Notes from my visit to the joint purchasing office of the county fire and rescue services.

They will tender for a small electric multirotor surveillance drone with a three-axis camera gimbal. Crews search for missing people and watch fires with it, by daylight and thermal picture sent live. The framework runs for four years at about 150 craft a year.

What they ask:
- It rides ready to fly in a vehicle drawer and lifts off from its tray: inside an 850 mm circle with the blades turning, and no more than 400 mm high.
- Take-off mass is at most 3.5 kg, battery included.
- It must take the chargers and leads they own: four-cell lithium-ion, 14.4 V nominal, XT60 plug.
- It hovers for 12 minutes on one charge. Full thrust is at least twice the weight, for gusts near buildings.
- If one rotor stops, it still comes down level.
- The camera pans 100° to each side and tilts from straight down to 20° above the horizon. The picture stays level with the craft banked 30°.
- It survives touchdown at 1.5 m/s on level ground.
- It works in light rain and at 40 °C.
- Volunteers change propellers in the dark, so a wrong or inverted one must refuse to seat.
- County workshops have hand tools only. They want a damaged rotor unit replaced within 20 minutes, without soldering.

Among offers that pass, the lowest price wins. I think we need a works cost under 4,000 euros, tooling spread over the framework.

We have the usual means of a small equipment maker: sheet metal, routing, turning, milling and assembly in house. Suppliers do castings, forgings, extrusions, composites, printed parts, plastic and rubber mouldings, gears, springs, circuit boards and coatings.

# The design

**Why five rotors**

I budget 2.6 kg, but my first sum of the pieces comes nearer 3.0 kg. I size everything at 3.0 kg, or 29.4 N.

The rotor count follows from the stopped-rotor clause. With four, losing one means the opposite one must idle too, and the craft can no longer be steered about that line. With five, the two neighbours of the dead rotor each carry 0.36 of the weight, 10.6 N, and the other two 4.1 N each. Roll and pitch stay in hand. Six would also do it, but at the same tip gap they need an 842 mm circle, 8 mm inside the limit, and one more motor, controller and arm to pay for. I take five.

Propellers of 254 mm on a 500 mm motor circle leave about 39 mm between tips and sweep 755 mm. At 15 N each, full thrust is 75 N, or 2.5 times the weight. Three rotors turn anticlockwise and two clockwise, though, so to hold its heading each clockwise one must carry a quarter of the lift. That limits steady lift to 4 × 15 = 60 N, or 2.04 times the weight.

In hover a rotor gives 5.9 N on average. The ideal power is 5.9^1.5/√(2 × 1.225 × 0.0507) = 41 W. Allowing 0.65 for the blades and 0.8 for motor and controller, five take 394 W, and with the electronics about 430 W. At full thrust the same sum gives 254 W at the shaft, or 0.24 N m at 10,000 rpm. The bought frameless 4108 outrunner kit gives 0.25 N m peak and 0.15 rated, while hover needs 0.12 at the clockwise rotors and less at the others. Full thrust draws 254/0.8 = 317 W against its rating of 300, so I hold it for seconds only. The kit's maker must confirm that, or the motor must grow.

Eight 21700 cells, 4S2P, store 14.4 V × 8.4 Ah = 121 Wh. Using 85% of that gives 14 minutes. A second 560 g pack would bring the craft to 3.56 kg before its case, so there is one.

**Arms that a county workshop can change**

Each arm is a tube, 25 mm outside and 23 inside. The bending is greatest at the face of the outer root clamp, 197.5 mm from the rotor: 15 N × 197.5 mm / 435 mm³ = 7 MPa. The key screw's hole, a notch at half that moment, sees about 11. Carbon tube would be stiffer, but at this stress I can't justify its price. Phenolic laminate, which breaks at over 100, does the job, bends about 1 mm at full thrust, doesn't conduct and doesn't screen the antennas. The flat plates are routed from the same material, all but the gear plate.

The root lies in two split clamps, 14 mm apart, between 2 mm plates. The inner clamp takes 15 × 201/14 = 215 N. There are 20 clamp halves in a craft, 3,000 a year, so a mould pays: glass-filled nylon, whose halves meet before they can crush the tube.

A folding arm would save drawer space that the brief doesn't ask for, and add a hinge with play. Mine slides out instead. With the canopy off and the flight controller's deck lifted from its hatch, a key screw comes out, four clamp bolts are slackened, the supply plug is pulled up through the hatch, and the signal lead is unplugged from the flight controller. Motor and speed controller leave with the arm, so nobody solders.

The pod at the tip is milled from 6061, because its floor is the controller's heat sink; slots in its wall let cooling air through. A cross pin and a pinch screw hold it on the tube. The motor's aluminium base carries two 685 bearings. The lower one takes the thrust, and a wave washer under the upper one sets the preload. The shaft is 420 stainless.

Propellers are moulded in two hands. Two drive pins carry the anticlockwise ones and three the clockwise ones, in blind holes, so a wrong or inverted propeller cannot seat. Pins 2.5 mm proud would do for that, but the nut would still catch the thread, and in the dark crews may miss the gap. So the pins stand 10 mm proud, and the hub is 13 mm high. A wrong propeller and its washer then reach 10 + 13 + 1.6 = 24.6 mm above the seat, where the shaft ends at 23.5 mm, and the nut finds no thread. The right one leaves 8.9 mm for it.

**Battery, legs and camera want the same space**

The camera belongs under the nose, with its pan axis 66 mm ahead of centre. The gimbal is a chain of three equal direct-drive motors on bent 5052 links, each link held at one side. A yoke with a second bearing beyond the camera would be stiffer, but wider and dearer. The one-sided chain balances if each motor hangs opposite its load, so the roll motor and its cap reach 59.5 mm behind the pan axis.

That decides where the battery goes. On top of the canopy, at 353 mm, even its 66 mm side would make the craft 419 mm high. Straight under the hub, it would stand in the path of the pan arm and the roll motor. So the case hangs on four aluminium tubes, 129 mm long, below that path and near the rotors' centre. A notch in its cover lets the camera by at full pan and roll.

About 0.32 kg pans, within some 45 mm of the axis. Unbalance of 1 mm costs 0.003 N m, and 10 rad/s² another 0.0065, so each axis needs about 0.01 N m against 0.04 rated. At 3 g the pan arm sees about 25 MPa beside its 8 mm lead hole, and the roll motor's front bearing about 60 N; both are modest. Four silicone dampers carry the unit, with a pin through each and two safety ties.

The struts lean out 7° and splay 16° so that the camera swings between them. For touchdown, 3.0 × 1.5²/2 = 3.4 J. If the gear sprang by 15 mm on a 5 mm phenolic plate, the force would peak at 450 N, or 225 N a skid. The plate is weakest at its outermost standoffs: 225 × 93.5/220 = 96 MPa. Phenolic sheet breaks at somewhat over 100 MPa, and that margin is too thin for a plate that also carries the battery. So this one is routed from glass-epoxy laminate, which is dearer but breaks at over 300 MPa.

Glass-epoxy is up to three times as stiff, and at 5 mm it would raise the peak to about 780 N. I make the plate 3 mm thick instead. It then has at most 3 × 0.6³ = 0.65 of the phenolic one's stiffness, the gear springs by 15/√0.65 = 18.6 mm, and the force peaks at 2 × 3.4/0.0186 = 366 N, or 183 N a skid. The plate sees 183 × 93.5/79 = 217 MPa. For the gimbal 366 N means 12.4 g, four times what I reckoned with above: about 105 MPa in the pan arm, which yields at about 190, and 250 N on the roll motor's front bearing, which stands about 270 at rest. That bearing has little to spare, and the jerk when the dampers reach the end of their pins isn't in this sum. Nor are the notches at the holes of plate and arm. Both must be worked out before release, and may call for a wider plate, a thicker arm and a larger bearing.

**What gets a mould, and what doesn't**

At 150 a year, moulds for the canopy, panels, battery case and camera housing would take too much of the 4,000 euros. These are sintered in PA12, which also gives me tabs, collars and ducts at no extra tooling. Moulds go only to clamps, propellers and skid caps. Frameless motor kits (stator, winding and magnet ring), bearings, cameras, controllers, pack, radios and dampers are bought.

**Leads, assembly and service**

Hover draws 430/14.4 = 30 A through XT60 pairs rated at 60 A; full thrust takes about 113 A, close to their peak of 120, again for seconds only. A power board in the hub has one XT30 socket for each arm. Arm leads run inside the tubes, with grommets at the mouth, half way and at the pod. Gimbal leads carry small plugs that pass the hollow motor shafts; they only twist, so there are no slip rings. The compass sits at the foot of the rear right strut, away from the heavy currents.

The hub is stacked upside down on its clamp bolts, then turned over for panels and arms. The landing gear and the gimbal each go on as a unit. The deck with the flight controller follows, then battery, canopy and propellers.

**Against the tender's list**

- Circle 850 mm: met, 755. Height 400 mm: met, 366 to the shaft tips.
- Mass 3.5 kg: met, at 2.6 budgeted or 3.0 by my sum.
- Their chargers and leads: voltage and plug fit, 14.4 V and XT60; to be tested with their chargers, because the pack has no balancing lead; if they need one, it must be added.
- Hover 12 minutes: to be tested; I expect 14.
- Thrust twice the weight: 2.5 worked out with all five at full thrust, but only 2.04 while the craft holds its heading; to be tested, because the motor has nothing in hand. At 12 V it turns only 10,800 rpm unloaded, so the thrust left near the end of a charge must be worked out.
- One rotor stopped: to be tested. Its neighbours then need about 0.17 N m each, more than their rated 0.15, so the craft must land soon. If the front or a side rotor fails, the craft turns about its vertical axis as it descends. How long the windings bear this, and how fast it turns, must be worked out.
- Camera travel: met with the craft level, with stops at ±122° pan, 92° down, 32° up and ±42° roll. Level picture at 30° of bank: met. Looking sideways in that bank, though, tilt does the levelling, and the view ends at the horizon on the low side and 60° below it on the high side, 2° short of the stops. Nor is the view clean: a front strut stands about 102° from straight ahead and crosses side pictures, and the front propeller's tip, about 31° above the lens, can enter the picture as the camera looks up. The office must be asked whether it accepts both; if not, struts and camera must move. The gap at the battery cover is about 3 mm by estimate, to be tried with the dampers deflected.
- Touchdown at 1.5 m/s: to be tested, gear plate and gimbal first.
- Light rain and 40 °C: to be tested. The motors have only bearing shields and varnish, and the computer and video link stand in open air under the hub. These two, the gimbal board and the speed controllers in their slotted pods need lacquer or a cover, not in the model yet, and the heat at 40 °C is still to be reckoned.
- Propellers: met; a wrong one cannot seat, and it holds its nut 1.1 mm beyond the shaft's tip. Before release every wrong fit must still be tried by hand.
- Rotor unit in 20 minutes: to be tested, with hexagon keys, a 5.5 mm spanner and a 10 mm one for the propeller's nut.
- Works cost: not costed; parts, labour and tooling must first be summed against the 4,000 euros. Phenolic instead of carbon, sintered covers, one-sided links and five rotors instead of six serve it.

Two more points stay open. The battery can sway on its long hangers, a little more for the thin gear plate, so I have yet to work out its frequency; and the gimbal hangs loose between its stops without power, so it needs a transport clip, which the model lacks.

design.py (build123d, millimetres) builds the pieces and their assembly, and ends with product, the parts list, where each made piece names the folder of its shop programs. Part 1 of 4:

FILE: design.py
"""Five-rotor surveillance drone with a three-axis camera gimbal. Forward is -y, the craft's left is +x."""

import functools
import math

from build123d import *


# ---- Standard parts
CLEAR = {2: 2.3, 2.5: 2.8, 3: 3.3, 4: 4.4, 5: 5.3}  # clearance holes
PITCH = {2: 0.4, 2.5: 0.45, 3: 0.5, 4: 0.7, 5: 0.8, 6: 1}
CAP_HEAD = {2: (3.8, 2, 1.5), 2.5: (4.5, 2.5, 2), 3: (5.5, 3, 2.5)}  # ISO 4762: across, high, key
BUTTON_HEAD = {2.5: (4.7, 1.4, 1.5), 3: (5.7, 1.65, 2), 4: (7.6, 2.2, 2.5)}  # ISO 7380
LOCKNUT = {3: (5.5, 2.4, 4), 6: (10, 5.2, 7)}  # ISO 10511: across flats, hexagon, overall
INSERT = {2.5: (3.5, 4), 3: (4, 4)}  # heat-set inserts: across, long
PRESS_NUT = (4.2, 0.9, 6.3, 1.5)  # M3: shank across and long, body across and high
LEAD_IN, GLUE_GAP = 0.3, 0.02  # the gap is on each side
BEARING_PRESS, BEARING_SLIP = 0.006, 0.008  # on the diameter: one ring of a bearing is pressed at most
BEARING_BOND = 0.02  # on the diameter, for retaining compound
XT30, XT30_POLES, XT30_BASE, XT30_NOSE, XT30_PLUG, XT30_HOLE = (10.2, 5.2), 5, 4, 5.5, 9.5, 1.8
XT60, XT60_POLES, XT60_L, XT60_NOSE, XT60_HOLE, XT60_SCREW = (15.8, 8.2), 7.2, 16, 7, 4.5, 12.5
XT30_WALL, XT60_WALL, XT_GRIP = 0.6, 1, 0.02

# ---- Rotor circle
ROTOR_R, ARM_Z = 250, 316
ROTORS = ["front", "left", "rear left", "rear right", "right"]
AZIMUTHS = [-90 + 72 * k for k in range(5)]
CLOCKWISE = [False, True, False, False, True]
BLADE_ANGLES = [166, 45, 139, 32, 86]

# ---- Arms
TUBE_D, TUBE_WALL, TUBE_ROOT, TUBE_L = 25, 1, 31.5, 191
BAND_D, BAND_L, BANDS = 26.6, 18, [(0, 178), (4, 78)]  # arm, radius at which the band begins
GROMMET_D, GROMMET_L = TUBE_D - 2 * TUBE_WALL + 0.8, 5  # the tube squeezes it
GROMMET_R, GROMMET_SLOT, GROMMET_WEB = 130, (8, 3), 1.5  # half way along the arm, a web grips the three leads
MOUTH_HOLE, MOUTH_FLANGE = 12, (24.6, 1.5)  # an XT30 plug passes the hole, and the flange passes the root clamps
CLAMP_RS, CLAMP_W, CLAMP_T, CLAMP_H, CLAMP_BOLT = (35, 49), 38, 7, 15.5, 15.7
CLAMP_GAP = 0.14  # the halves meet before they harm the tube, and then bear the rest of the bolts' pull
CLAMP_CORE, CLAMP_CORE_Y, CLAMP_DRAFT, CLAMP_MOUTH = (3, 4, 3.6), 10.2, 1, 0.5
KEY_R, KEY_HOLE = sum(CLAMP_RS) / 2, 3.2  # a screw between the clamps keys each arm; without it the slackened arm slides out

# ---- Hub and covers
PLATE_T = 2
HUB_FLOOR, HUB_ROOF = ARM_Z - CLAMP_H, ARM_Z + CLAMP_H
HUB_UNDER, HUB_TOP = HUB_FLOOR - PLATE_T, HUB_ROOF + PLATE_T
BODY_W, BODY_FRONT, BODY_REAR, BODY_CORNER = 98, -64, 70, 66
BODY_RADII = (6, 14, 26)  # front, side and rear corners
SKIRT_Z, RIM_Z, WALL, SEAM = 293, 342, 2, 0.3
CROWN = [(RIM_Z, 0, 0, 0), (345.2, 1.5, 6, 1.5), (348.5, 5.5, 10, 4), (351.5, 14, 8, 8), (353, 25, 2, 8)]  # height, inset, further at nose and tail
NOSE_LIP, NOSE_BEAD = 1, 2  # the crown's nose ends in an upright lip, backed by a bead inside, so that its rim is no feather edge
FAIRING = [(36, 48, 293, 348, 9), (45, 46, 293, 344.5, 7), (54, 43, 294, 340.5, 6), (62, 35, 298.5, 334.5, 11), (70, 28.4, 301.8, 330.2, 14)]  # radius, width, bottom, top, corner
LOBE_R, LOBE_W = 53, 39  # the plates reach out under the side arms' outer clamps
SKIRT_FROM, SKIRT_TO, PANEL_CORNER = -38, 9, 10
COLLAR_D, COLLAR_END, ARM_HOLE = 29.5, 88, 25.6
ARM_WINDOW, BROW_Z = (33, 28), 332
FRAME_W, FRAME_H, FRAME_END, FRAME_TOP = 2.2, 1.4, 39.5, 335.5
VENT_YS, OUTLET_XS, VENT_Z, VENT = (27.5, 32.5), (10, 15), 318, (2.6, 24)
POST, POST_TAP, BLOCK_H, BLOCK_SCREW = 7, 7, 17, 12.5
FRONT_POST, SIDE_POST, REAR_POST = (39.5, BODY_FRONT + WALL + POST / 2), (BODY_W / 2 - WALL - POST / 2, 18.5), (4, BODY_REAR - WALL - POST / 2)
TAB_Z, TAB_W, TAB_T, FRONT_TAB_X, SIDE_TAB_Y = 337.7, 7, 5.5, 30, 23
TAB_RISES = [(0.6, 2.8)] * 2 + [(2.2, 4.4)] * 2
PORT_AT, PORT, PORT_FIELD = (27, 326), (13, 9), (18, 14, 0.8)  # x, z; wide, high; the sunk field round it
BUTTON_AT, BUTTON_D = (-47, 305.5), 7  # y, z
FLANK_AT, FLANK_FIELD = (-48.5, 326), (14, 25, 0.8)  # y, z; the sunk field in each flank of the nose
LAMP_AT, ANTENNA_AT = (15.5, 320), (19, 326.5)
SMA_D, SMA_PITCH, SMA_L, SMA_SEAT = 6.35, 0.706, 10, WALL + 2  # the antenna sits on the socket's jam nut
POWER_D, POWER_LIFT, BOARD_T, POWER_HOLE_R, ARM_SOCKET_R, PLUG_Y = 55, 4, 1.6, 23.5, 13.8, 20
COIL_WINDOW = (20, 22)  # in the bottom plate: the power board's two coils, 5.1 high, hang into it, and cooling air passes
RAIL_SOCKET_YS = (-6.8, 0, 6.8)  # payload, flight controller, computer
POWER_HOLES = [a + 36 for a in AZIMUTHS if a + 36 != 90]
STACK, MOUNT_H, CONTROLLER_W = 30.5, 8, 37  # 30.5 mm flight-stack pattern
HATCH_D, DECK_W, DECK_EAR, DECK_SCREW_R = 57, 42, 9, 33  # with the deck off, every plug of the power board is pulled straight up through the hatch
WAY_R, WAY_D, TAIL_SLOT_Y, RISER_R = 39, 8.5, 54, 24.5  # where leads and their plugs pass the bottom plate, and come up beside the deck

# ---- Motor pods (z from the arm's axis, +x outward)
POD_D, POD_BORE, POD_BOTTOM, POD_TOP = 53, 50, -16, 15
POD_LEDGE, POD_SKIN, CHANNEL_W, CHANNEL_R, LEDGE_T = -8.5, 1.5, 15.4, 4.2, 2
SLOT_ROWS = [(8, 4, 13), (0.5, 5, 17), (-5.8, 2.5, 10)]  # middle, height, degrees that the saw travels
SLOT_ANGLES, SLOT_SAW, SLOT_DEPTH = range(-135, 136, 45), 12, 2.6
NECK_W, NECK_END, NECK_BLEND = 30, 29, 8
SOCKET_D, SOCKET_BORE, SOCKET_END = 29, 25.1, 45
SOCKET_STOP = ROTOR_R - TUBE_ROOT - TUBE_L
LUG_W, LUG_BOTTOM, LUG_R, PINCH_AT, SLIT_W, SLIT_END = 11, -20.5, 3.2, (-40, -17.3), 2, 32
SLIT_DEPTH = 14  # from the lug's underside; the slit ends in a cross cut that frees both jaws from the pod
PIN_D, PIN_L, PIN_X = 3, 28, 34
WIRE_WINDOW, WIRE_Z, WIRE_LINING = (13.5, 7.5), -7.9, 3.2  # an XT30 plug passes
MOTOR_HOLES = (19, 25)  # M3 pattern of 41 mm outrunners
ESC, ESC_X, ESC_PAD, DRAIN_X = (24, 15, 4.5), -2.5, (17, 14, 2), 21
ESC_TAB, ESC_POLES = (3.5, 1.2), 9.2  # the bare end of its board, long and thick, with the supply pads
CAN, CAN_LEGS, CAN_GAP = (6.3, 9), (0.6, 2.5), 0.5  # the capacitor on those pads: across, long; its legs' wire and pitch
POD_FLOOR = POD_BOTTOM + POD_SKIN

# ---- Rotor motors
BASE_D, BASE_T, BASE_HUB, BASE_ARM, BASE_SEAT, BASE_BORE = 38, 4, 21, 6.6, 18, 9.5
STATOR_D, STATOR_BORE, STACK_Z, STACK_H, COIL_OVER = 41, 15, -1, 8, 2.4  # frameless 4108
BEARING, BEARING_ZS = (5, 6.9, 7.3, 11, 5), (-5, 4)  # 685: bore, inner ring, shield, outside, width
BASE_TOP, BEARING_SPACER = BEARING_ZS[1] + BEARING[4], (5.1, 6.5)
SHAFT_END = BEARING_ZS[0] + 0.2  # short of the lower bearing's face, so that the end screw clamps both inner rings and their spacer
ROTOR_WAVE = (9.3, 10.8, 0.15, 0.6)  # wave washer under the upper outer ring: bore, outside, strip, and the room that squeezes it by 0.4
END_WASHER = (2.7, 6.5, 1)  # it bears on the inner ring only
RING_D, RING_BORE, RING_Z, RING_TOP, AIR_GAP = 47.5, 45.5, -4, 11, 0.4
MAGNET_T, MAGNET_GAP, TOOTH_W = 1.2, 0.065, 0.07  # in all motors: N42SH magnets; the gap between two, and a tooth, as shares of the diameter
CAP_RIM, CAP_CONE, CAP_HUB_D, CAP_SHOULDER, CAP_TOP, CAP_SEAT, CAP_SPIGOT, CAP_RECESS = 14, 18, 19, 20.5, 26, 17.5, 1.5, 43
CAP_VENTS, CAP_VENT_R, CAP_VENT_W, CAP_VENT_ARC, GRUB_Z = 6, 16, 7, 22, 23
BALANCE_R = 20.2  # a screw between each two vents; shims under them balance the bell
DRIVE_PIN, DRIVE_R, DRIVE_PROUD, DRIVE_PRESS, DRIVE_HOLE = (2, 14), 5.3, 10, 0.02, (2.2, 10.5)  # ISO 2338; a wrong propeller stands on them and keeps the nut off the thread
DRIVE_ANGLES = {False: (90, 270), True: (60, 180, 300)}  # two pins for an anticlockwise propeller, three for a clockwise one: neither seats on the other's
SHAFT_D, SHAFT_PRESS, SHAFT_COLLAR, SHAFT_STEP, SHAFT_TOP, THREAD_FROM, END_TAP = 6, 0.02, 8, 6.5, 49.5, 38, 7
PROP_HUB_D, PROP_HUB_H, PROP_BORE, PROP_EDGE = 15, 13, 6.15, 0.6  # the thinnest trailing edge that fills in the mould
AEROFOIL = [(0, 0, 0), (0.35, 0.62, 0), (0.7, 0.88, -0.12), (0.93, 0.48, -0.17), (1, 0, 0)]  # from the trailing edge: share of the chord, back and face as shares of the thickness
BLADE = [(4, 9.5, 6, 0, 4.4), (19, 21, 20, 0, 3.7), (34, 32, 23, -1, 3), (50, 33, 21, -1.5, 2.6), (65, 29, 17, -1.2, 2.2),
         (81, 24, 14, -1, 1.9), (96, 18.5, 12, -1.5, 1.6), (112, 12, 10, -3, 1.4), (127, 4, 9, -6.5, 1.2)]  # 10 x 5 inch: radius, chord, angle, sweep, thickness

# ---- Landing gear
LEG_D, LEG_WALL, GEAR_Y, GAUGE, FOOT_Y, SKID_Z, SKID_L = 16, 1, 0, 290, 88, 11, 312
LEAN, SPLAY = 7, 16  # the camera swings clear between the struts
GEAR_DROP, GEAR_T = 25, 3
GEAR_PLATE = [(40, -20), (62, -25), (125, -25), (125, 26), (112, 31), (52, 38), (24, 38), (20, 67)]  # the left half's corners
COMPUTER_Y, VIDEO_Y, VIDEO_SIZE, VIDEO_SCREW = 47, -2, (46, 24, 3.5), 19.5  # both stand on the gear plate, in the open air and under the hub's shelter
WHIP_AT, WHIP_L, WHIP_D, WHIP_FOOT, WHIP_STUD = (50, -15), 42, 3, (8, 2), (5, 9)  # a control antenna hangs under each side of the gear plate; its last 31 mm radiate
GEAR_TOP = HUB_UNDER - GEAR_DROP
GEAR_UNDER = GEAR_TOP - GEAR_T
LEG_TILT = math.degrees(math.acos(math.cos(math.radians(LEAN)) * math.cos(math.radians(SPLAY))))
LEG_L = (GEAR_UNDER - SKID_Z) / math.cos(math.radians(LEG_TILT))
LEG_SOCKET_D, LEG_BORE, LEG_HEAD, LEG_GRIP, LEG_SCREW_Y, LEG_TAP = 19.5, 16.1, 12, 20, 6.3, 8
COMPASS_LEG, LEG_WAY = (-1, 1), 6  # the compass lies at the foot of the rear right strut, far from the heavy currents
COMPASS_BOARD, COMPASS_PLAY, COMPASS_SCREWS = (16, 11, BOARD_T), 0.2, [(5.2, 2), (-5.2, 2)]  # holes above the middle: it goes on one way only
COMPASS_SEAT, COMPASS_DEPTH, COMPASS_WALL, COMPASS_LID = 14.5, 2.8, 2, 1.5  # the seat's distance from the strut's axis
COMPASS_SOCKET, COMPASS_SOCKET_Y, COMPASS_DUCT = (6, 3, 4.3), -3, (5.6, 3.4)  # on the board's back; the duct passes its plug under the strut's end
TEE_D, TEE_SLEEVE, TEE_SOCKET_D, TEE_H, TEE_BORE, TEE_FLOOR = 20.6, (-17, 19), 20, 54, 16.3, 14
TEE_SCREW_Y, TEE_BOSS_D, TEE_BOSS_TOP = 14, 8, 13
STRUT_L = round(LEG_L - LEG_HEAD - TEE_FLOOR, 1)
SKID_CAP_D, SKID_CAP_GRIP, SKID_CAP_DOME, SKID_CAP_BORE, SKID_CAP_GROOVES = 22, 38, 2, 15.2, 8

# ---- Battery
BOX, BOX_Y, BOX_Z, BOX_WALL, BOX_SEAM, BOX_GROOVE, BOX_LAP = (79, 66, 73.5), 2, 101, 2, 4, 2.5, 3.5
BOX_LUGS, BOX_LUG, COVER_LUG, BRIDGE = [(20, 1), (-20, -1)], (7.6, 6), 8.5, 10  # x and side; wide, and the screw's height over the wall
BOX_WINDOW, BOX_WINDOW_Z, BOX_VENT_XS, BOX_VENT = (48, 38), -8, (-12, 0, 12), (7, 19)  # air and rain leave at the back and below
COVER_NOTCH, COVER_NOTCH_X = (64, 10, 12), -17  # wide, deep and back round the corner: the camera passes here at full pan and roll, also as its dampers give
RUNNER_X, RUNNER_W, RUNNER_H, RUNNER_END, RUNNER_LIP = 23, 8, 2.3, -29, 1.2
CELL_D, CELL_L, WRAP, PAD = 21.7, 73, 0.25, (60, 40, 3)  # 21700 cells at their largest, with their end plates; the pack squeezes the pad by a quarter
PACK = (CELL_L, round(CELL_D * (1 + math.sqrt(3)) + 2 * WRAP, 1), 3 * CELL_D + 2 * WRAP)
HANGER_D, HANGER_BORE, HANGER_X, HANGER_YS, HANGER_TAP = 8, 3, 32, (9.5, 27), 10  # each beside a standoff, behind the camera's sweep
HANGER_BOSS, HANGER_HEAD, KEY_WAY = (11.5, 4), (8.2, 2.4), 6  # screwed from inside the case, through holes in its floor
TOMMY_D, TOMMY_DOWN = 2.5, 18  # a bar through this hole holds a hanger
HANGER_L = GEAR_UNDER - BOX_Z - BOX[2] / 2 - HANGER_BOSS[1]
SHELF, SHELF_Z, SHELF_PLUG_Y = (38, 23, 3), 19, 48  # it carries the pack's socket, facing down
PACK_LEAD_AT, PACK_LOOP = (-14, 4), (-32, -28)  # x and z where the pack's pair of leads leaves it, and of their loop's side and bottom

# ---- Gimbal
PAN_Y, PAN_POSE = -66, 15
PAN_STOP, ROLL_STOP, TILT_STOPS = 122, 42, (-92, 32)  # two degrees beyond what the controller uses
STOP_POST, STOP_R, HORN_W = (4.5, 22), 20, 6  # roll and tilt: a link's leg and its horn meet a post beside the motor
UPPER_DROP, LOWER_PLATE = 12, (96, 60)
UPPER_PLATE = [(45, -28), (45, 29), (32, 46)]  # the left half's corners
DAMPERS, DAMPER_GAP, DAMPER_NECK, DAMPER_FLANGE, DAMPER_D = (76, 44), 17, 6, 9, 13
DAMPER_BORE, DAMPER_BARB, DAMPER_SAG = 3, 2, 2  # a pin through each damper lets it stretch by no more than this
TIP_SPLIT, TIP_W = (0.8, 8), 1.2  # the split in that pin's tip, wide and deep, and its barb across the flats
UPPER_UNDER = HUB_UNDER - UPPER_DROP - PLATE_T
LOWER_TOP = UPPER_UNDER - DAMPER_GAP
TIES, TIE_HOLE = [(-41, -12), (41, -12)], 2.5
GIMBAL_BOARD, GIMBAL_HOLES, GIMBAL_LIFT, GIMBAL_EYE = (60, 44), (52, 36), 5, 8
EYE_SOCKET_R, EYE_SOCKET_PITCH, PAN_SOCKETS, FEED_SOCKETS = 11, 7, [(-8.5, 13.3), (0, -14)], [(-25.5, 9.5), (-25.3, 1.4)]  # on the gimbal board
SHROUD_D, SHROUD_H, SHROUD_T, SHROUD_RIBS = 44, 21, 2, 18
PAN_TOP = LOWER_TOP - PLATE_T - SHROUD_T
GM_D, GM_H, GM_BASE, GM_RECESS, GM_STEP = 34, 20.5, 7.2, (21, 5.8), (23, 1.2)  # gimbal motor, z from its back
GM_BEARING, GM_BEARING_ZS, GM_TUBE, GM_SEAT = (8, 9.2, 9.6, 12, 3.5), (6, 12.5), 15, 17  # MR128
GM_STATOR_D, GM_STACK_Z, GM_STACK_H, GM_COIL_OVER = 27, 9.2, 6, 1.2  # frameless 2706
GM_RING_BORE, GM_RING_Z, GM_SPIGOT, GM_DISC, GM_HOLLOW, GM_PILOT = 32, 7.8, 16.8, 18, 6, (10, 1.5)
GM_MOUTH = 8  # the hollow shaft is countersunk where the leads bend out of it
GM_SPACER, GM_WAVE = (8.1, 9.2), (9.8, 11.8, 0.16, 0.5)  # wave washer: bore, outside, strip, and the room that squeezes it by 0.3
GM_BASE_PCD, GM_ROTOR_PCD, GM_LEAD_R, GM_LEAD_D, GM_EYE = 27.5, 20, 13.3, 2.5, 15
NUT_AF, NUT_H, NUT_PITCH, MAGNET_H = 11, 2.5, 0.5, 1.2
LINK_T, LINK_BEND, LINK_W, LINK_HUB, LINK_EYE, EYE_BORE = 2.5, 3, 24, 30, 8, GM_HOLLOW
PAN_EYE, ROLL_EYE = 14.5, 15  # where the leads cross a link
PAN_ARM, ROLL_ARM = (48.5, 63.5), (30.5, 46.5)  # from one motor's axis to the next one's back, and on to that axis; they balance the gimbal about pan and roll
GUIDE_W, GUIDE_BACK, GUIDE_ROOF, GUIDE_WAY, GUIDE_FLARE = 8.6, 7.5, 1.2, (5.4, 1.6), 17  # it holds four leads flat on the roll arm
GUIDE_SCREWS, GUIDE_BOSS = [(19.5, 8), (19.5, -8)], (7, 5.5)  # beside the roll motor, and beyond the camera's side
TILT_AT = (-4, 7)  # y and z of the tilt axis in the camera head, which is balanced about it
CRADLE_XS = (10, -8)  # screws under the camera
MOTOR_CAP_H, MOTOR_CAP_WALL, MOTOR_CAP_BOSS = 8.5, 1.3, 4
CAMERA, CAMERA_R, CAMERA_WALL, FACE_T = (48, 42, 52), 3, 2, 3
CAMERA_BEVEL = 5  # the rear bottom edge passes the lead guide as the camera looks down
FACE_POSTS, FACE_POST, FACE_TAP = (37, 41), (5.5, 5), 4.5
CAMERA_FRONT, CAMERA_BACK = FACE_T - CAMERA[1] / 2, CAMERA[1] / 2
LENS_D, LENS_LIP, LENS_CLEAR = 40, 2, 31
LENS_BODY, LENS_L, LENS_BORE, FACE_BORE = 38, 1.8, 35, 32
GLASS, GASKET_T, GASKET_SQUEEZE = (34.6, 2), 1, 0.2
MODULE, MODULE_HOLES = (30, 23, 30), 22
THERMAL_Z, THERMAL_D, THERMAL_BACK = 43, 32, 5
THERMAL_CORE, THERMAL_LENS, THERMAL_PLAY = (13, 12), 12, 0.1  # a square core, wide and long, in a square pocket
THERMAL_SCREWS, THERMAL_WALL, THERMAL_TAP = [(4.3, 2), (-4.3, 2)], 2.5, 4.5  # from behind and above the middle, so that it fits upright only
THERMAL_GASKET = (18, 2)  # across, and the room in which the bezel squeezes it by a third
THERMAL_POCKET = THERMAL_GASKET[1] + THERMAL_CORE[1]
BEZEL_D, BEZEL_T, BEZEL_BORE, BEZEL_PCD, BEZEL_RIM, BEZEL_SCREW_HOLE = 33, 3.5, 14, 23.5, 2, 2.4
BEZEL_SLOT = (2.5, 32)  # one between each two screws: wide, degrees
NECK, NECK_SOLID = (26, 14, 39), 7.5  # of the thermal pod: wide, reaches back to, high; hollow behind the bezel's screws
BREATHER_AT = (5, 32.5)  # y, z
USB_HUB, USB_HUB_Y, SENSOR_Y = (20, 14, 1.6), 4, 2.5  # on the daylight camera's top and side


# ---- Sketches and places that several pieces share
def polar(r, angle, across=0):
    a = math.radians(angle)
    return r * math.cos(a) - across * math.sin(a), r * math.sin(a) + across * math.cos(a)


def grid(w, h):
    return [(sx * w / 2, sy * h / 2) for sx in (1, -1) for sy in (1, -1)]


def mirrored(*places):
    return [(s * x, y) for x, y in places for s in (1, -1)]


def symmetric(half):
    return [*half, *[(-x, y) for x, y in reversed(half)]]


def bolt_circle(d):
    return [polar(d / 2, a) for a in (45, 135, 225, 315)]


def half_section(points):
    """The (radius, z) outline of a turned piece."""
    with BuildSketch(Plane.XZ) as s:
        Polygon(*points, align=None)
    return s.sketch


def discs(plane, places, d):
    with BuildSketch(plane) as s:
        with Locations(*places):
            Circle(d / 2)
    return s.sketch


def level(z):
    return Plane.XY.offset(z)


def across_y(y):
    """The plane at y: its sketch's axes are x and z, its normal is -y."""
    return Plane.XZ.offset(-y)


def across_x(x):
    """The plane at x: its sketch's axes are y and z, its normal is +x."""
    return Plane.YZ.offset(x)


def across_arm(azimuth, r):
    return Plane(origin=(*polar(r, azimuth), 0), x_dir=(*polar(1, azimuth + 90), 0), z_dir=(*polar(1, azimuth), 0))


SIDE_ARMS, REAR_ARMS = (AZIMUTHS[1], AZIMUTHS[4]), (AZIMUTHS[2], AZIMUTHS[3])
CLAMP_BOLTS = [polar(r, a, s * CLAMP_BOLT) for a in AZIMUTHS for r in CLAMP_RS for s in (1, -1)]
POSTS, BLOCKS = mirrored(FRONT_POST), mirrored(SIDE_POST, REAR_POST)
GEAR_BOLTS = mirrored(*[polar(r, AZIMUTHS[1], CLAMP_BOLT) for r in CLAMP_RS], polar(CLAMP_RS[1], AZIMUTHS[2], -CLAMP_BOLT))
GIMBAL_BOLTS = mirrored(polar(CLAMP_RS[0], AZIMUTHS[1], -CLAMP_BOLT))
NUT_BOLTS = [p for p in CLAMP_BOLTS if all(math.dist(p, q) > 1 for q in GEAR_BOLTS + GIMBAL_BOLTS)]
POWER_PLACES = [polar(POWER_HOLE_R, a) for a in POWER_HOLES]
DECK_PLACES = [polar(DECK_SCREW_R, a) for a in POWER_HOLES]
KEY_PLACES = [polar(KEY_R, a) for a in AZIMUTHS]
BALANCE_PLACES = [polar(BALANCE_R, k * 360 / CAP_VENTS) for k in range(CAP_VENTS)]
HANGERS = mirrored(*[(HANGER_X, BOX_Y + y) for y in HANGER_YS])
COMPUTER_PLACES, VIDEO_PLACES = [(x, COMPUTER_Y + y) for x, y in grid(STACK, STACK)], mirrored((VIDEO_SCREW, VIDEO_Y))
WHIPS = mirrored(WHIP_AT)
LEGS = [(side, end) for side in (1, -1) for end in (1, -1)]


def leg_frame(side, end):
    """At the foot on the skid's axis: z lies in the plane of that side's two struts, y points to the skid's near end."""
    return Pos(side * GAUGE / 2, GEAR_Y + end * FOOT_Y, SKID_Z) * Rot(0, -side * LEAN, 0) * Rot(0, 0, 90 - 90 * end)


def strut_frame(side, end):
    return leg_frame(side, end) * Rot(SPLAY, 0, 0)


def socket_frame(side, end):
    """Where a strut's axis meets the gear plate; z along the strut, x up the socket's slanted face."""
    strut = Plane(strut_frame(side, end))
    return Plane(strut.origin + strut.z_dir * LEG_L, Vector(0, 0, 1) - strut.z_dir * strut.z_dir.Z, strut.z_dir).location


LEG_SCREWS = [tuple((socket_frame(*leg) * Pos(0, s * LEG_SCREW_Y, 0)).position)[:2] for leg in LEGS for s in (1, -1)]
COMPASS_WAY = tuple(socket_frame(*COMPASS_LEG).position)[:2]
TEE_STRUT = Plane.XY.rotated((SPLAY, 0, 0))
COMPASS_PLANE = Plane(TEE_STRUT.offset(TEE_FLOOR).origin, (0, 1, 0), (math.cos(math.radians(LEAN)), 0, math.sin(math.radians(LEAN)))).offset(COMPASS_SEAT)  # in its tee; square to the craft's axes


# ---- Hub
def body_plan(z, inset=0, nose=0, tail=0, rounder=0):
    w, front, corner, rear = BODY_W / 2 - inset, BODY_FRONT + inset + nose, BODY_CORNER - inset - tail, BODY_REAR - inset - tail
    c, s = polar(1, REAR_ARMS[0])
    half = [(w, front), (w, (corner - w * c) / s), ((corner - rear * s) / c, rear)]
    with BuildSketch(level(z)) as plan:
        Polygon(*symmetric(half), align=None)
        for (x, y), r in zip(half, BODY_RADII):
            fillet([v for v in plan.vertices() if math.dist((abs(v.X), v.Y), (x, y)) < 0.01], max(r - inset, 0.45 * r) + rounder * (y == front))
    return plan.sketch


def hub_outline():
    with BuildSketch() as s:
        add(body_plan(0, WALL + SEAM))
        for a in SIDE_ARMS:
            with Locations(Rot(0, 0, a) * Pos(LOBE_R / 2, 0)):
                RectangleRounded(LOBE_R, LOBE_W, 2)
        fillet([v for v in s.vertices() if abs(abs(v.X) - (BODY_W / 2 - WALL - SEAM)) < 0.01 and SKIRT_FROM < v.Y < SKIRT_TO], 2)
    return s.sketch


def make_bottom_plate():
    with BuildPart() as p:
        extrude(hub_outline(), PLATE_T)
        with BuildSketch():
            with Locations(*CLAMP_BOLTS, *POSTS, *BLOCKS, *POWER_PLACES):
                Circle(CLEAR[3] / 2)
            with Locations(*[polar(WAY_R, a) for a in POWER_HOLES]):
                Circle(WAY_D / 2)
            with Locations((0, PLUG_Y)):
                RectangleRounded(XT60[0] + 2, XT60[1] + 2, 2)
            RectangleRounded(*COIL_WINDOW, 3)
            with Locations((0, TAIL_SLOT_Y)):
                SlotOverall(18, 8)
        extrude(amount=PLATE_T, mode=Mode.SUBTRACT)
    return p.part


def make_top_plate():
    with BuildPart() as p:
        extrude(hub_outline(), PLATE_T)
        with BuildSketch():
            with Locations(*CLAMP_BOLTS, *POSTS):
                Circle(CLEAR[3] / 2)
            with Locations(*DECK_PLACES, *KEY_PLACES):
                Circle(PRESS_NUT[0] / 2)
            Circle(HATCH_D / 2)
        extrude(amount=PLATE_T, mode=Mode.SUBTRACT)
    return p.part


def make_deck_plate():
    """It carries the flight controller on its top, where the leads are plugged in last."""
    with BuildPart() as p:
        with BuildSketch():
            RectangleRounded(DECK_W, DECK_W, 3)
            for at in DECK_PLACES:
                SlotCenterPoint((at[0] / 2, at[1] / 2), at, DECK_EAR)
            offset(amount=1.6)
            offset(amount=-1.6)  # the cutter's radius in the ears' corners
            with Locations(*DECK_PLACES, *grid(STACK, STACK)):
                Circle(CLEAR[3] / 2, mode=Mode.SUBTRACT)
            RectangleRounded(20, 20, 4, mode=Mode.SUBTRACT)  # cooling air
        extrude(amount=PLATE_T)
    return p.part


def make_root_clamp():
    """Half of a split clamp: the plate's face at z = 0, the tube along x."""
    high = CLAMP_H - CLAMP_GAP / 2
    with BuildPart() as p:
        with BuildSketch():
            RectangleRounded(CLAMP_T, CLAMP_W, 1.5)
        extrude(amount=high, taper=0.6)
        extrude(discs(across_x(0), [(0, CLAMP_H)], TUBE_D), CLAMP_T, both=True, mode=Mode.SUBTRACT)
        with Locations(*[Plane(origin=(s * CLAMP_T / 2, 0, CLAMP_H), z_dir=(s, 0, 0)) for s in (1, -1)]):
            Cone(TUBE_D / 2 - CLAMP_MOUTH, TUBE_D / 2 + CLAMP_MOUTH, 2 * CLAMP_MOUTH, align=(Align.CENTER, Align.CENTER, Align.MAX), mode=Mode.SUBTRACT)
        with BuildSketch():
            with Locations((0, CLAMP_BOLT), (0, -CLAMP_BOLT)):
                Circle(CLEAR[3] / 2)
        extrude(amount=high, taper=-0.6, mode=Mode.SUBTRACT)
        with BuildSketch():  # cored out for even walls
            with Locations((0, CLAMP_CORE_Y), (0, -CLAMP_CORE_Y)):
                RectangleRounded(*CLAMP_CORE[:2], 1)
        extrude(amount=CLAMP_CORE[2], taper=CLAMP_DRAFT, mode=Mode.SUBTRACT)
    return p.part


def make_hub_post():
    with BuildPart() as p:
        Box(POST, POST, 2 * CLAMP_H)
        with Locations(*[Plane(f) for f in p.faces().filter_by(Axis.Z)]):
            Hole(3 / 2, POST_TAP)
        extrude(discs(Plane.YZ, [(0, 0)], 2.5), POST, both=True, mode=Mode.SUBTRACT)
    return p.part


def make_panel_block():
    with BuildPart() as p:
        Box(POST, POST, BLOCK_H, align=(Align.CENTER, Align.CENTER, Align.MIN))
        extrude(discs(Plane.XY, [(0, 0)], 3), POST_TAP, mode=Mode.SUBTRACT)
        extrude(discs(Plane.YZ, [(0, BLOCK_SCREW)], 2.5), POST, both=True, mode=Mode.SUBTRACT)
    return p.part


def make_arm_tube():
    with BuildPart() as p:
        with BuildSketch(Plane.YZ):
            Circle(TUBE_D / 2)
            Circle(TUBE_D / 2 - TUBE_WALL, mode=Mode.SUBTRACT)
        extrude(amount=TUBE_L)
        extrude(discs(Plane.XY, [(KEY_R - TUBE_ROOT, 0)], KEY_HOLE), TUBE_D, mode=Mode.SUBTRACT)
        extrude(discs(Plane.XZ, [(ROTOR_R - PIN_X - TUBE_ROOT, 0)], PIN_D + 0.1), TUBE_D, both=True, mode=Mode.SUBTRACT)
    return p.part


def make_arm_band():
    with BuildPart() as p:
        with BuildSketch():
            Circle(BAND_D / 2)
            Circle(SOCKET_BORE / 2, mode=Mode.SUBTRACT)
        extrude(amount=BAND_L)
    return p.part


# ---- Covers
@functools.cache
def crown(wall=0):
    with BuildPart() as p:
        loft([body_plan(z - wall * min(k / 2, 0.9), inset + wall, max(nose, NOSE_BEAD) if wall else nose, tail, 1.5 * k) for k, (z, inset, nose, tail) in enumerate(CROWN)])
    return p.part


@functools.cache
def fairing(azimuth):
    with BuildPart() as p:
        for r, width, bottom, top, corner in FAIRING:
            with BuildSketch(across_arm(azimuth, r)):
                with Locations((0, (top + bottom) / 2)):
                    RectangleRounded(width, top - bottom, corner)
        loft()
    return p.part


def wall_plan():
    with BuildSketch(level(SKIRT_Z)) as s:
        add(body_plan(0))
        add(body_plan(0, WALL), mode=Mode.SUBTRACT)
    return s.sketch


def panel_field(x, inset=0, end=2 * BODY_REAR):
    """What a side panel covers, seen from the side."""
    with BuildSketch(across_x(x)) as s:
        with Locations((SKIRT_TO + inset, RIM_Z - inset)):
            Rectangle(end - SKIRT_TO - inset, RIM_Z - SKIRT_Z + 10, align=(Align.MIN, Align.MAX))
        fillet(s.vertices().group_by(Axis.Y)[-1].sort_by(Axis.X)[0], PANEL_CORNER - inset)
    return s.sketch


def make_canopy():
    with BuildPart() as p:
        extrude(body_plan(SKIRT_Z), RIM_Z - SKIRT_Z)
        extrude(panel_field(0), BODY_W, both=True, mode=Mode.SUBTRACT)
        with Locations((0, SKIRT_FROM, RIM_Z - NOSE_LIP)):
            Box(2 * BODY_W, BODY_W, BODY_W, align=(Align.CENTER, Align.MAX, Align.MAX), mode=Mode.SUBTRACT)
        add([crown(), *map(fairing, SIDE_ARMS)])
        extrude(body_plan(SKIRT_Z - 5, WALL, NOSE_BEAD), RIM_Z - SKIRT_Z + 5, mode=Mode.SUBTRACT)
        add(crown(WALL), mode=Mode.SUBTRACT)
        for a in SIDE_ARMS:
            with BuildSketch(across_arm(a, CLAMP_RS[0])):  # room for the outer clamp and its bolts
                with Locations((0, HUB_TOP + 4)):
                    RectangleRounded(LOBE_W + 2 * SEAM, 60, 3, align=(Align.CENTER, Align.MAX))
            extrude(amount=LOBE_R + SEAM - CLAMP_RS[0], mode=Mode.SUBTRACT)
            with BuildSketch(across_arm(a, CLAMP_RS[0])):  # notch that drops over the arm
                with Locations((0, ARM_Z - TUBE_D)):
                    SlotCenterToCenter(2 * TUBE_D, ARM_HOLE, rotation=90)
            extrude(amount=BODY_W / 2, mode=Mode.SUBTRACT)
        for (plane, u), rise in zip(canopy_tabs(), TAB_RISES):
            inward = plane.location * Pos(u, 0, -WALL) * Rot(0, 90, 0)
            with BuildSketch(Plane(inward)):  # a tab behind each panel, its top buried in the crown
                Polygon((0, TAB_Z - TAB_W / 2), (TAB_T, TAB_Z - TAB_W / 2), (TAB_T, RIM_Z + rise[1]), (0, RIM_Z + rise[0]), align=None)
            extrude(amount=TAB_W / 2, both=True)
            extrude(discs(plane.offset(-WALL), [(u, TAB_Z)], INSERT[2.5][0]), -TAB_T, mode=Mode.SUBTRACT)
    return p.part


def side_face(side):
    """The outer face of the left (1) or right (-1) wall; its sketch's axes are side * y and z."""
    return Plane(origin=(side * BODY_W / 2, 0, 0), x_dir=(0, side, 0), z_dir=(side, 0, 0))


def canopy_tabs():
    return [(across_y(BODY_FRONT), s * FRONT_TAB_X) for s in (1, -1)] + [(side_face(s), s * SIDE_TAB_Y) for s in (1, -1)]


def make_front_panel():
    face = across_y(BODY_FRONT)
    with BuildPart() as p:
        extrude(wall_plan(), RIM_Z - NOSE_LIP - SEAM - SKIRT_Z)
        split(bisect_by=across_y(SKIRT_FROM - SEAM), keep=Keep.TOP)
        with BuildSketch(face):  # sill under the arm, and brow over it
            with Locations((0, SKIRT_Z + 3)):
                SlotOverall(BODY_W - 20, FRAME_W)
            with Locations((0, BROW_Z)):
                SlotOverall(ARM_WINDOW[0], FRAME_W)
        extrude(amount=FRAME_H)
        with BuildSketch(face):
            with Locations(PORT_AT):
                RectangleRounded(*PORT_FIELD[:2], 2.5)
        extrude(amount=-PORT_FIELD[2], mode=Mode.SUBTRACT)
        for side in (1, -1):
            with BuildSketch(side_face(side)):
                with Locations((side * FLANK_AT[0], FLANK_AT[1])):
                    RectangleRounded(*FLANK_FIELD[:2], 2.5)
            extrude(amount=-FLANK_FIELD[2], mode=Mode.SUBTRACT)
        with BuildSketch(face):
            with Locations((0, ARM_Z)):
                RectangleRounded(*ARM_WINDOW, 4)
            with Locations(PORT_AT):
                RectangleRounded(*PORT, 1.5)
            with Locations(*mirrored((FRONT_POST[0], ARM_Z), (FRONT_TAB_X, TAB_Z))):
                Circle(CLEAR[2.5] / 2)
        extrude(amount=-WALL, mode=Mode.SUBTRACT)
        extrude(discs(side_face(1), [BUTTON_AT], BUTTON_D + 0.2), -WALL, mode=Mode.SUBTRACT)
    return p.part


@functools.cache
def plain_side_panel():
    face = side_face(1)
    with BuildPart() as p:
        extrude(wall_plan(), RIM_Z - SKIRT_Z)
        extrude(panel_field(SEAM / 2, SEAM), BODY_W, mode=Mode.INTERSECT)
        with BuildSketch(face):  # raised frame round the field
            for inset, mode in ((1, Mode.ADD), (1 + FRAME_W, Mode.SUBTRACT)):
                with Locations(((SKIRT_TO + FRAME_END) / 2, (SKIRT_Z + FRAME_TOP) / 2)):
                    RectangleRounded(FRAME_END - SKIRT_TO - 2 * inset, FRAME_TOP - SKIRT_Z - 2 * inset, 7 - inset, mode=mode)
        extrude(amount=FRAME_H)
        extrude(discs(across_arm(REAR_ARMS[0], BODY_CORNER - WALL), [(0, ARM_Z)], COLLAR_D), COLLAR_END - BODY_CORNER + WALL)
        extrude(discs(across_arm(REAR_ARMS[0], CLAMP_RS[1]), [(0, ARM_Z)], ARM_HOLE), COLLAR_END, mode=Mode.SUBTRACT)
        with BuildSketch(face):
            with Locations(*[(y, VENT_Z) for y in VENT_YS]):
                SlotOverall(VENT[1], VENT[0], rotation=90)
            with Locations((SIDE_POST[1], HUB_FLOOR + BLOCK_SCREW), (SIDE_TAB_Y, TAB_Z)):
                Circle(CLEAR[2.5] / 2)
        extrude(amount=-WALL, mode=Mode.SUBTRACT)
        with BuildSketch(across_y(BODY_REAR + 1)):  # air outlet
            with Locations(*[(x, VENT_Z) for x in OUTLET_XS]):
                SlotOverall(VENT[1], VENT[0], rotation=90)
            with Locations((REAR_POST[0], HUB_FLOOR + BLOCK_SCREW)):
                Circle(CLEAR[2.5] / 2)
        extrude(amount=2 * WALL + 2, mode=Mode.SUBTRACT)
    return p.part


def make_left_panel():
    with BuildPart() as p:
        add(plain_side_panel())
        extrude(discs(side_face(1), [ANTENNA_AT], SMA_D + 0.25), WALL, both=True, mode=Mode.SUBTRACT)
        extrude(discs(side_face(1), [LAMP_AT], 3.2), WALL, both=True, mode=Mode.SUBTRACT)
    return p.part


def make_right_panel():
    with BuildPart() as p:
        add(mirror(plain_side_panel(), Plane.YZ, mode=Mode.PRIVATE))
    return p.part


# ---- Motor pods and rotors
def pod_plan():
    with BuildSketch(level(POD_BOTTOM)) as s:
        Circle(POD_D / 2)
        Rectangle(NECK_END, NECK_W, align=(Align.MAX, Align.CENTER))
        fillet([v for v in s.vertices() if -NECK_END < v.X < -1], NECK_BLEND)
    return s.sketch


def socket_section():
    with BuildSketch(across_x(-NECK_END)) as s:
        Circle(SOCKET_D / 2)
        Rectangle(LUG_W, -LUG_BOTTOM, align=(Align.CENTER, Align.MAX))
        fillet([v for v in s.vertices() if LUG_BOTTOM < v.Y < -1], 2.2)
    return s.sketch


def pod_channel():
    with BuildSketch(level(POD_FLOOR)) as s:
        Circle(POD_BORE / 2)
        Rectangle(POD_D, CHANNEL_W, mode=Mode.INTERSECT)
        fillet(s.vertices(), CHANNEL_R)
    return s.sketch


def pod_pockets():
    with BuildSketch(level(POD_BOTTOM)) as s:
        Circle(POD_BORE / 2)
        Rectangle(POD_D, CHANNEL_W + 2 * POD_SKIN, mode=Mode.SUBTRACT)
        fillet(s.vertices(), LUG_R)
    return s.sketch


def make_motor_mount():
    with BuildPart() as p:
        extrude(pod_plan(), POD_TOP - POD_BOTTOM)
        extrude(socket_section(), NECK_END - SOCKET_END)
        with Locations((0, 0, POD_TOP)):
            Hole(POD_BORE / 2, POD_TOP - POD_LEDGE)
        extrude(pod_channel(), POD_LEDGE - POD_BOTTOM, mode=Mode.SUBTRACT)
        extrude(pod_pockets(), POD_LEDGE - LEDGE_T - POD_BOTTOM, mode=Mode.SUBTRACT)
        extrude(discs(level(POD_LEDGE), grid(*MOTOR_HOLES), CLEAR[3]), -LEDGE_T, mode=Mode.SUBTRACT)
        extrude(discs(level(POD_BOTTOM), [(DRAIN_X, 0)], CLEAR[3]), POD_SKIN, mode=Mode.SUBTRACT)  # lets rain out of the channel
        with Locations(Plane(origin=(-SOCKET_END, 0, 0), z_dir=(-1, 0, 0))):
            CounterSinkHole(SOCKET_BORE / 2, SOCKET_BORE / 2 + LEAD_IN, SOCKET_END - SOCKET_STOP, 90)
        with BuildSketch(across_x(-SOCKET_STOP)):
            with Locations((0, WIRE_Z)):
                SlotOverall(*WIRE_WINDOW)
        extrude(amount=5, mode=Mode.SUBTRACT)
        for z, high, travel in SLOT_ROWS:  # cooling slots, through which the rotor shows
            with BuildSketch(level(z - high / 2)):
                for a in SLOT_ANGLES:
                    SlotArc(Edge.make_circle(POD_D / 2 - SLOT_DEPTH + SLOT_SAW / 2, start_angle=a - travel / 2, end_angle=a + travel / 2), SLOT_SAW)
            extrude(amount=high, mode=Mode.SUBTRACT)
        with BuildSketch(level(LUG_BOTTOM)):
            with Locations((-SLIT_END, 0)):
                Rectangle(SOCKET_END - SLIT_END, SLIT_W, align=(Align.MAX, Align.CENTER))
                Rectangle(SLIT_W, SOCKET_D, align=(Align.MAX, Align.CENTER))
        extrude(amount=SLIT_DEPTH, mode=Mode.SUBTRACT)
        extrude(discs(Plane.XZ, [(-PIN_X, 0)], PIN_D), SOCKET_D, both=True, mode=Mode.SUBTRACT)
        extrude(discs(Plane.XZ, [PINCH_AT], CLEAR[2.5]), LUG_W, mode=Mode.SUBTRACT)
        extrude(discs(Plane.XZ, [PINCH_AT], 2.5), -LUG_W, mode=Mode.SUBTRACT)
    return p.part


def base_flange():
    """Four arms, with room between them for air and leads."""
    with BuildSketch(level(POD_LEDGE)) as s:
        Circle(BASE_HUB / 2)
        for x, y in grid(*MOTOR_HOLES)[:2]:
            SlotCenterPoint((0, 0), (x, y), BASE_ARM)
        fillet([v for v in s.vertices() if abs(math.hypot(v.X, v.Y) - BASE_HUB / 2) < 0.01 and abs(v.Y) > 1], 3.2)
    return s.sketch


def make_motor_base():
    """The lower outer ring is bonded against the rib, and takes the thrust. The upper one slides in on wet compound, where the wave washer sets the pair's preload."""
    seat, tube = (BEARING[3] + BEARING_BOND) / 2, STATOR_BORE / 2 - GLUE_GAP
    with BuildPart() as p:
        extrude(base_flange(), BASE_T)
        revolve(half_section([(0, POD_LEDGE), (BASE_SEAT / 2, POD_LEDGE), (BASE_SEAT / 2, STACK_Z), (tube, STACK_Z),
                              (tube, BASE_TOP - LEAD_IN), (tube - LEAD_IN, BASE_TOP), (0, BASE_TOP)]), Axis.Z)
        with Locations((0, 0, BASE_TOP)):
            CounterSinkHole(seat, seat + LEAD_IN, BEARING[4] + ROTOR_WAVE[3], 90)
        with Locations(Plane(origin=(0, 0, POD_LEDGE), z_dir=(0, 0, -1))):
            CounterSinkHole(seat, seat + LEAD_IN, BEARING_ZS[0] + BEARING[4] - POD_LEDGE, 90)
        Hole(BASE_BORE / 2)
        with GridLocations(*MOTOR_HOLES, 2, 2):
            Hole(3 / 2)
    return p.part


def cap_outside():
    spigot = RING_BORE / 2 - GLUE_GAP
    return [(CAP_HUB_D / 2 - 0.5, CAP_TOP), (CAP_HUB_D / 2, CAP_TOP - 0.5), (CAP_HUB_D / 2, CAP_SHOULDER), (CAP_CONE, CAP_RIM),
            (RING_D / 2 - 0.5, CAP_RIM), (RING_D / 2, CAP_RIM - 0.5), (RING_D / 2, RING_TOP), (spigot, RING_TOP),
            (spigot, RING_TOP - CAP_SPIGOT + LEAD_IN), (spigot - LEAD_IN, RING_TOP - CAP_SPIGOT)]


def cap_inside():
    return [(CAP_RECESS / 2, RING_TOP - CAP_SPIGOT), (CAP_RECESS / 2, RING_TOP + 0.5), (CAP_CONE, RING_TOP + 0.5), (CAP_HUB_D / 2 + 1, CAP_SEAT), (SHAFT_D / 2, CAP_SEAT)]


def drive_places(*hands):
    return [polar(DRIVE_R, a) for clockwise in hands for a in DRIVE_ANGLES[clockwise]]


def cap_vents():
    with BuildSketch(level(RING_TOP)) as s:
        for k in range(CAP_VENTS):
            a = (k + 0.5) * 360 / CAP_VENTS
            SlotArc(Edge.make_circle(CAP_VENT_R, start_angle=a - CAP_VENT_ARC / 2, end_angle=a + CAP_VENT_ARC / 2), CAP_VENT_W)
    return s.sketch


def make_rotor_cap():
    with BuildPart() as p:
        revolve(half_section([(SHAFT_D / 2, CAP_TOP), *cap_outside(), *cap_inside()]), Axis.Z)
        extrude(cap_vents(), CAP_TOP - RING_TOP, mode=Mode.SUBTRACT)
        extrude(discs(Plane.YZ, [(0, GRUB_Z)], 3), CAP_HUB_D / 2, mode=Mode.SUBTRACT)
        extrude(discs(level(CAP_RIM), BALANCE_PLACES, 2), RING_TOP - CAP_RIM, mode=Mode.SUBTRACT)
        extrude(discs(level(CAP_TOP), drive_places(False, True), DRIVE_PIN[0] - DRIVE_PRESS), DRIVE_PROUD - DRIVE_PIN[1], mode=Mode.SUBTRACT)
    return p.part


def shaft_outside():
    """The end screw goes in with thread locker, and the propeller's nut has a nylon ring: either hand of rotor leaves them tight."""
    journal, seat = (BEARING[0] - BEARING_SLIP) / 2, (SHAFT_D + SHAFT_PRESS) / 2
    return [(SHAFT_D / 2 - 0.7, SHAFT_TOP), (SHAFT_D / 2, SHAFT_TOP - 0.7), (SHAFT_D / 2, CAP_TOP), (seat, CAP_TOP - 0.5), (seat, CAP_SEAT),
            (SHAFT_COLLAR / 2, CAP_SEAT), (SHAFT_COLLAR / 2, BASE_TOP + 1), (SHAFT_STEP / 2, BASE_TOP + 1), (SHAFT_STEP / 2, BASE_TOP),
            (journal, BASE_TOP), (journal, SHAFT_END + LEAD_IN), (journal - LEAD_IN, SHAFT_END)]

def make_rotor_shaft():
    with BuildPart() as p:
        revolve(half_section([(0, SHAFT_TOP), *shaft_outside(), (0, SHAFT_END)]), Axis.Z)
        extrude(discs(level(SHAFT_END), [(0, 0)], 2.5), END_TAP, mode=Mode.SUBTRACT)
    return p.part


def blade_edges(chord, angle, sweep, thick):
    """Trailing and leading edge of one section, as (y, z)."""
    w, h = polar(chord / 2, angle)
    mid = PROP_HUB_H / 2 - 0.4 * (thick - PROP_EDGE)
    return (sweep - w, mid - h), (sweep + w, mid + h)


def blade_section(r, chord, angle, sweep, thick):
    """An aerofoil with a round nose and a thin tail."""
    (y0, z0), (y1, z1) = blade_edges(chord, angle, sweep, thick)
    sides = [[(y0 + (y1 - y0) * row[0], z0 + (z1 - z0) * row[0] + s * PROP_EDGE / 2 + (thick - PROP_EDGE) * row[k]) for row in AEROFOIL] for k, s in ((1, 1), (2, -1))]
    with BuildSketch(across_x(r)) as section:
        with BuildLine():
            for side, s in zip(sides, (1, -1)):
                Spline(*side, tangents=[Vector(side[1]) - Vector(side[0]), (0.1, -s)])
            for end in (0, -1):
                Line(sides[0][end], sides[1][end])
        make_face()
    return section.sketch


@functools.cache
def plain_propeller():
    with BuildPart() as blade:
        loft([blade_section(*row) for row in BLADE])
    with BuildPart() as p:
        extrude(discs(level(PROP_HUB_H / 2), [(0, 0)], PROP_HUB_D), PROP_HUB_H / 2, both=True, taper=1)
        with PolarLocations(0, 2):
            add(blade.part)
        Hole(PROP_BORE / 2)
    return p.part


def make_propeller_ccw():
    """The drive pins' holes are blind, so it seats only the right way up; held by a blade, it keeps the rotor still under the spanner."""
    with BuildPart() as p:
        add(plain_propeller())
        extrude(discs(Plane.XY, drive_places(False), DRIVE_HOLE[0]), DRIVE_HOLE[1], mode=Mode.SUBTRACT)
    return p.part


def make_propeller_cw():
    with BuildPart() as p:
        add(mirror(plain_propeller(), Plane.XZ, mode=Mode.PRIVATE))
        extrude(discs(Plane.XY, drive_places(True), DRIVE_HOLE[0]), DRIVE_HOLE[1], mode=Mode.SUBTRACT)
    return p.part


def make_controller_pad():
    """It keeps the wired speed controller under the motor's base, and presses it on the pod's floor."""
    with BuildPart() as p:
        with BuildSketch():
            RectangleRounded(*ESC_PAD[:2], 2)
        extrude(amount=ESC_PAD[2])
    return p.part


# ---- Landing gear
def make_gear_plate():
    with BuildPart() as p:
        with BuildSketch() as outline:
            Polygon(*symmetric(GEAR_PLATE), align=None)
            fillet(outline.vertices(), 4)
            with Locations(*GEAR_BOLTS, *LEG_SCREWS, *COMPUTER_PLACES, *VIDEO_PLACES):
                Circle(CLEAR[3] / 2, mode=Mode.SUBTRACT)
            with Locations(*HANGERS):
                Circle(CLEAR[4] / 2, mode=Mode.SUBTRACT)
            with Locations(*WHIPS):
                Circle(CLEAR[WHIP_STUD[0]] / 2, mode=Mode.SUBTRACT)
            with Locations(COMPASS_WAY):
                Circle(LEG_WAY / 2, mode=Mode.SUBTRACT)
            with Locations((0, PLUG_Y)):  # the power board's plug passes
                RectangleRounded(XT60[0] + 3, XT60[1] + 3, 3, mode=Mode.SUBTRACT)
            with Locations((0, COMPUTER_Y + 1)):
                RectangleRounded(22, 28, 6, mode=Mode.SUBTRACT)
            with Locations(*mirrored((86, 3))):
                SlotOverall(36, 18, mode=Mode.SUBTRACT)
        extrude(amount=GEAR_T)
    return p.part


def make_strut_socket():
    face = Plane.XY.rotated((0, LEG_TILT, 0))
    with BuildPart() as p:
        extrude(discs(level(-LEG_HEAD - LEG_GRIP), [(0, 0)], LEG_SOCKET_D), LEG_HEAD + LEG_GRIP + 5)
        split(bisect_by=face, keep=Keep.BOTTOM)
        with Locations(Plane(origin=(0, 0, -LEG_HEAD - LEG_GRIP), z_dir=(0, 0, -1))):
            CounterSinkHole(LEG_BORE / 2, LEG_BORE / 2 + LEAD_IN, LEG_GRIP, 90)
        extrude(discs(face, [(0, LEG_SCREW_Y), (0, -LEG_SCREW_Y)], 3), -LEG_TAP, mode=Mode.SUBTRACT)
        Hole(LEG_WAY / 2)
    return p.part


def leg_tube():
    with BuildSketch() as s:
        Circle(LEG_D / 2)
        Circle(LEG_D / 2 - LEG_WALL, mode=Mode.SUBTRACT)
    return s.sketch


def make_strut():
    with BuildPart() as p:
        extrude(leg_tube(), STRUT_L)
    return p.part


def make_skid():
    with BuildPart() as p:
        extrude(leg_tube(), SKID_L / 2, both=True)
        extrude(discs(Plane.XZ, [(0, s * (FOOT_Y + TEE_SCREW_Y)) for s in (1, -1)], 3.1), -LEG_D, mode=Mode.SUBTRACT)
    return p.part


def plain_tee(housing=None):
    with BuildPart() as p:
        extrude(discs(across_y(TEE_SLEEVE[1]), [(0, 0)], TEE_D), TEE_SLEEVE[1] - TEE_SLEEVE[0])
        chamfer(p.edges().filter_by(GeomType.CIRCLE), 0.8)
        extrude(discs(TEE_STRUT, [(0, 0)], TEE_SOCKET_D), TEE_H)
        extrude(discs(Plane.XY, [(0, TEE_SCREW_Y)], TEE_BOSS_D), TEE_BOSS_TOP)
        if housing:
            extrude(housing, -COMPASS_DEPTH - COMPASS_SEAT)
        extrude(discs(Plane.XZ, [(0, 0)], TEE_BORE), TEE_H, both=True, mode=Mode.SUBTRACT)
        with Locations(TEE_STRUT.offset(TEE_H)):
            CounterSinkHole(TEE_BORE / 2, TEE_BORE / 2 + 0.5, TEE_H - (LEG_L - LEG_HEAD - STRUT_L), 90)
        extrude(discs(Plane.XY, [(0, TEE_SCREW_Y)], INSERT[3][0]), TEE_BOSS_TOP, mode=Mode.SUBTRACT)
    return p.part


def make_skid_tee():
    return plain_tee()


def compass_outline(plane, beyond):
    with BuildSketch(plane) as s:
        RectangleRounded(COMPASS_BOARD[0] + 2 * beyond, COMPASS_BOARD[1] + 2 * beyond, 1 + beyond)
    return s.sketch


def make_compass_tee():
    """A skid tee with the compass's housing on its inner side. The skid sets the seat's heading."""
    with BuildPart() as p:
        add(plain_tee(compass_outline(COMPASS_PLANE.offset(COMPASS_DEPTH), COMPASS_PLAY + COMPASS_WALL)))
        extrude(compass_outline(COMPASS_PLANE, COMPASS_PLAY), COMPASS_DEPTH, mode=Mode.SUBTRACT)
        extrude(discs(COMPASS_PLANE, COMPASS_SCREWS, INSERT[2.5][0]), -INSERT[2.5][1] - 1, mode=Mode.SUBTRACT)
        with BuildSketch(COMPASS_PLANE):
            with Locations((0, COMPASS_SOCKET_Y)):
                RectangleRounded(COMPASS_SOCKET[0] + 1.5, COMPASS_SOCKET[1] + 1.5, 0.8)
        extrude(amount=-COMPASS_SOCKET[2] - 0.7, mode=Mode.SUBTRACT)
        with BuildSketch(TEE_STRUT.offset(TEE_FLOOR - COMPASS_DUCT[1])):
            with Locations((-COMPASS_DUCT[0] / 2, 0)):
                RectangleRounded(COMPASS_SEAT, COMPASS_DUCT[0], 1, align=(Align.MIN, Align.CENTER))
        extrude(amount=COMPASS_DUCT[1] + 0.2, mode=Mode.SUBTRACT)
    return p.part


def make_compass_lid():
    """The seat lies at z = 0. Two pillars clamp the board on it, and rain leaves by the seam."""
    inside = COMPASS_DEPTH + COMPASS_PLAY
    with BuildPart() as p:
        extrude(compass_outline(level(inside), COMPASS_PLAY + COMPASS_WALL), COMPASS_LID)
        chamfer(p.edges().group_by(Axis.Z)[-1], 0.5)
        extrude(discs(level(BOARD_T), COMPASS_SCREWS, 5), inside - BOARD_T)
        with Locations(*COMPASS_SCREWS):
            Hole(CLEAR[2.5] / 2)
    return p.part


def make_skid_cap():
    """The skid's end bears at z = 0; the dome points to +z."""
    r = SKID_CAP_D / 2
    with BuildPart() as p:
        with BuildSketch(Plane.XZ):
            with BuildLine():
                Polyline((r, SKID_CAP_DOME), (r - 0.4, -SKID_CAP_GRIP + 2), (r - 1.4, -SKID_CAP_GRIP), (SKID_CAP_BORE / 2, -SKID_CAP_GRIP),
                         (SKID_CAP_BORE / 2, 0), (LEG_D / 2 - 1.5, 0), (LEG_D / 2 - 1.7, SKID_CAP_DOME))
                CenterArc((0, SKID_CAP_DOME), LEG_D / 2 - 1.7, 0, 90)
                Line((0, SKID_CAP_DOME + LEG_D / 2 - 1.7), (0, SKID_CAP_DOME + r))
                CenterArc((0, SKID_CAP_DOME), r, 0, 90)
            make_face()
        revolve(axis=Axis.Z)
        with BuildSketch(level(-8)):
            with PolarLocations(r + 0.2, SKID_CAP_GROOVES, 180 / SKID_CAP_GROOVES):
                Circle(1.6)
        extrude(amount=-SKID_CAP_GRIP, mode=Mode.SUBTRACT)
    return p.part


# ---- Battery
def box_section(y, inset):
    with BuildSketch(across_y(y)) as s:
        RectangleRounded(BOX[0] - 2 * inset, BOX[2] - 2 * inset, max(2 - inset, 0.5))
    return s.sketch


@functools.cache
def battery_box():
    with BuildPart() as p:
        extrude(box_section(BOX[1] / 2, 0), BOX[1])
        chamfer(p.faces().filter_by(Axis.Y).edges(), 0.6)
        extrude(box_section(BOX[1] / 2 - BOX_WALL, BOX_WALL), BOX[1] - 2 * BOX_WALL, mode=Mode.SUBTRACT)
        with BuildSketch():  # vents and drains
            with Locations(*[(x, s * (BOX[1] / 4 + 2)) for x in BOX_VENT_XS for s in (1, -1)]):
                SlotOverall(BOX_VENT[1], BOX_VENT[0], rotation=90)
        extrude(amount=-BOX[2], mode=Mode.SUBTRACT)
    return p.part


def box_lugs(y):
    with BuildSketch(across_y(y)) as s:
        for x, side in BOX_LUGS:
            with Locations((x, side * (BOX[2] + BOX_LUG[1] - 0.5) / 2)):
                Rectangle(BOX_LUG[0], BOX_LUG[1] + 0.5)
        with Locations(*BOX_SCREWS):
            Circle(BOX_LUG[0] / 2)
    return s.sketch


BOX_SCREWS = [(x, side * (BOX[2] / 2 + BOX_LUG[1])) for x, side in BOX_LUGS]
BOX_JOINT = BOX_SEAM - BOX_GROOVE / 2  # where the two shells meet
BOX_FLOOR, BOX_BACK = BOX_WALL - BOX[2] / 2, BOX[1] / 2 - BOX_WALL
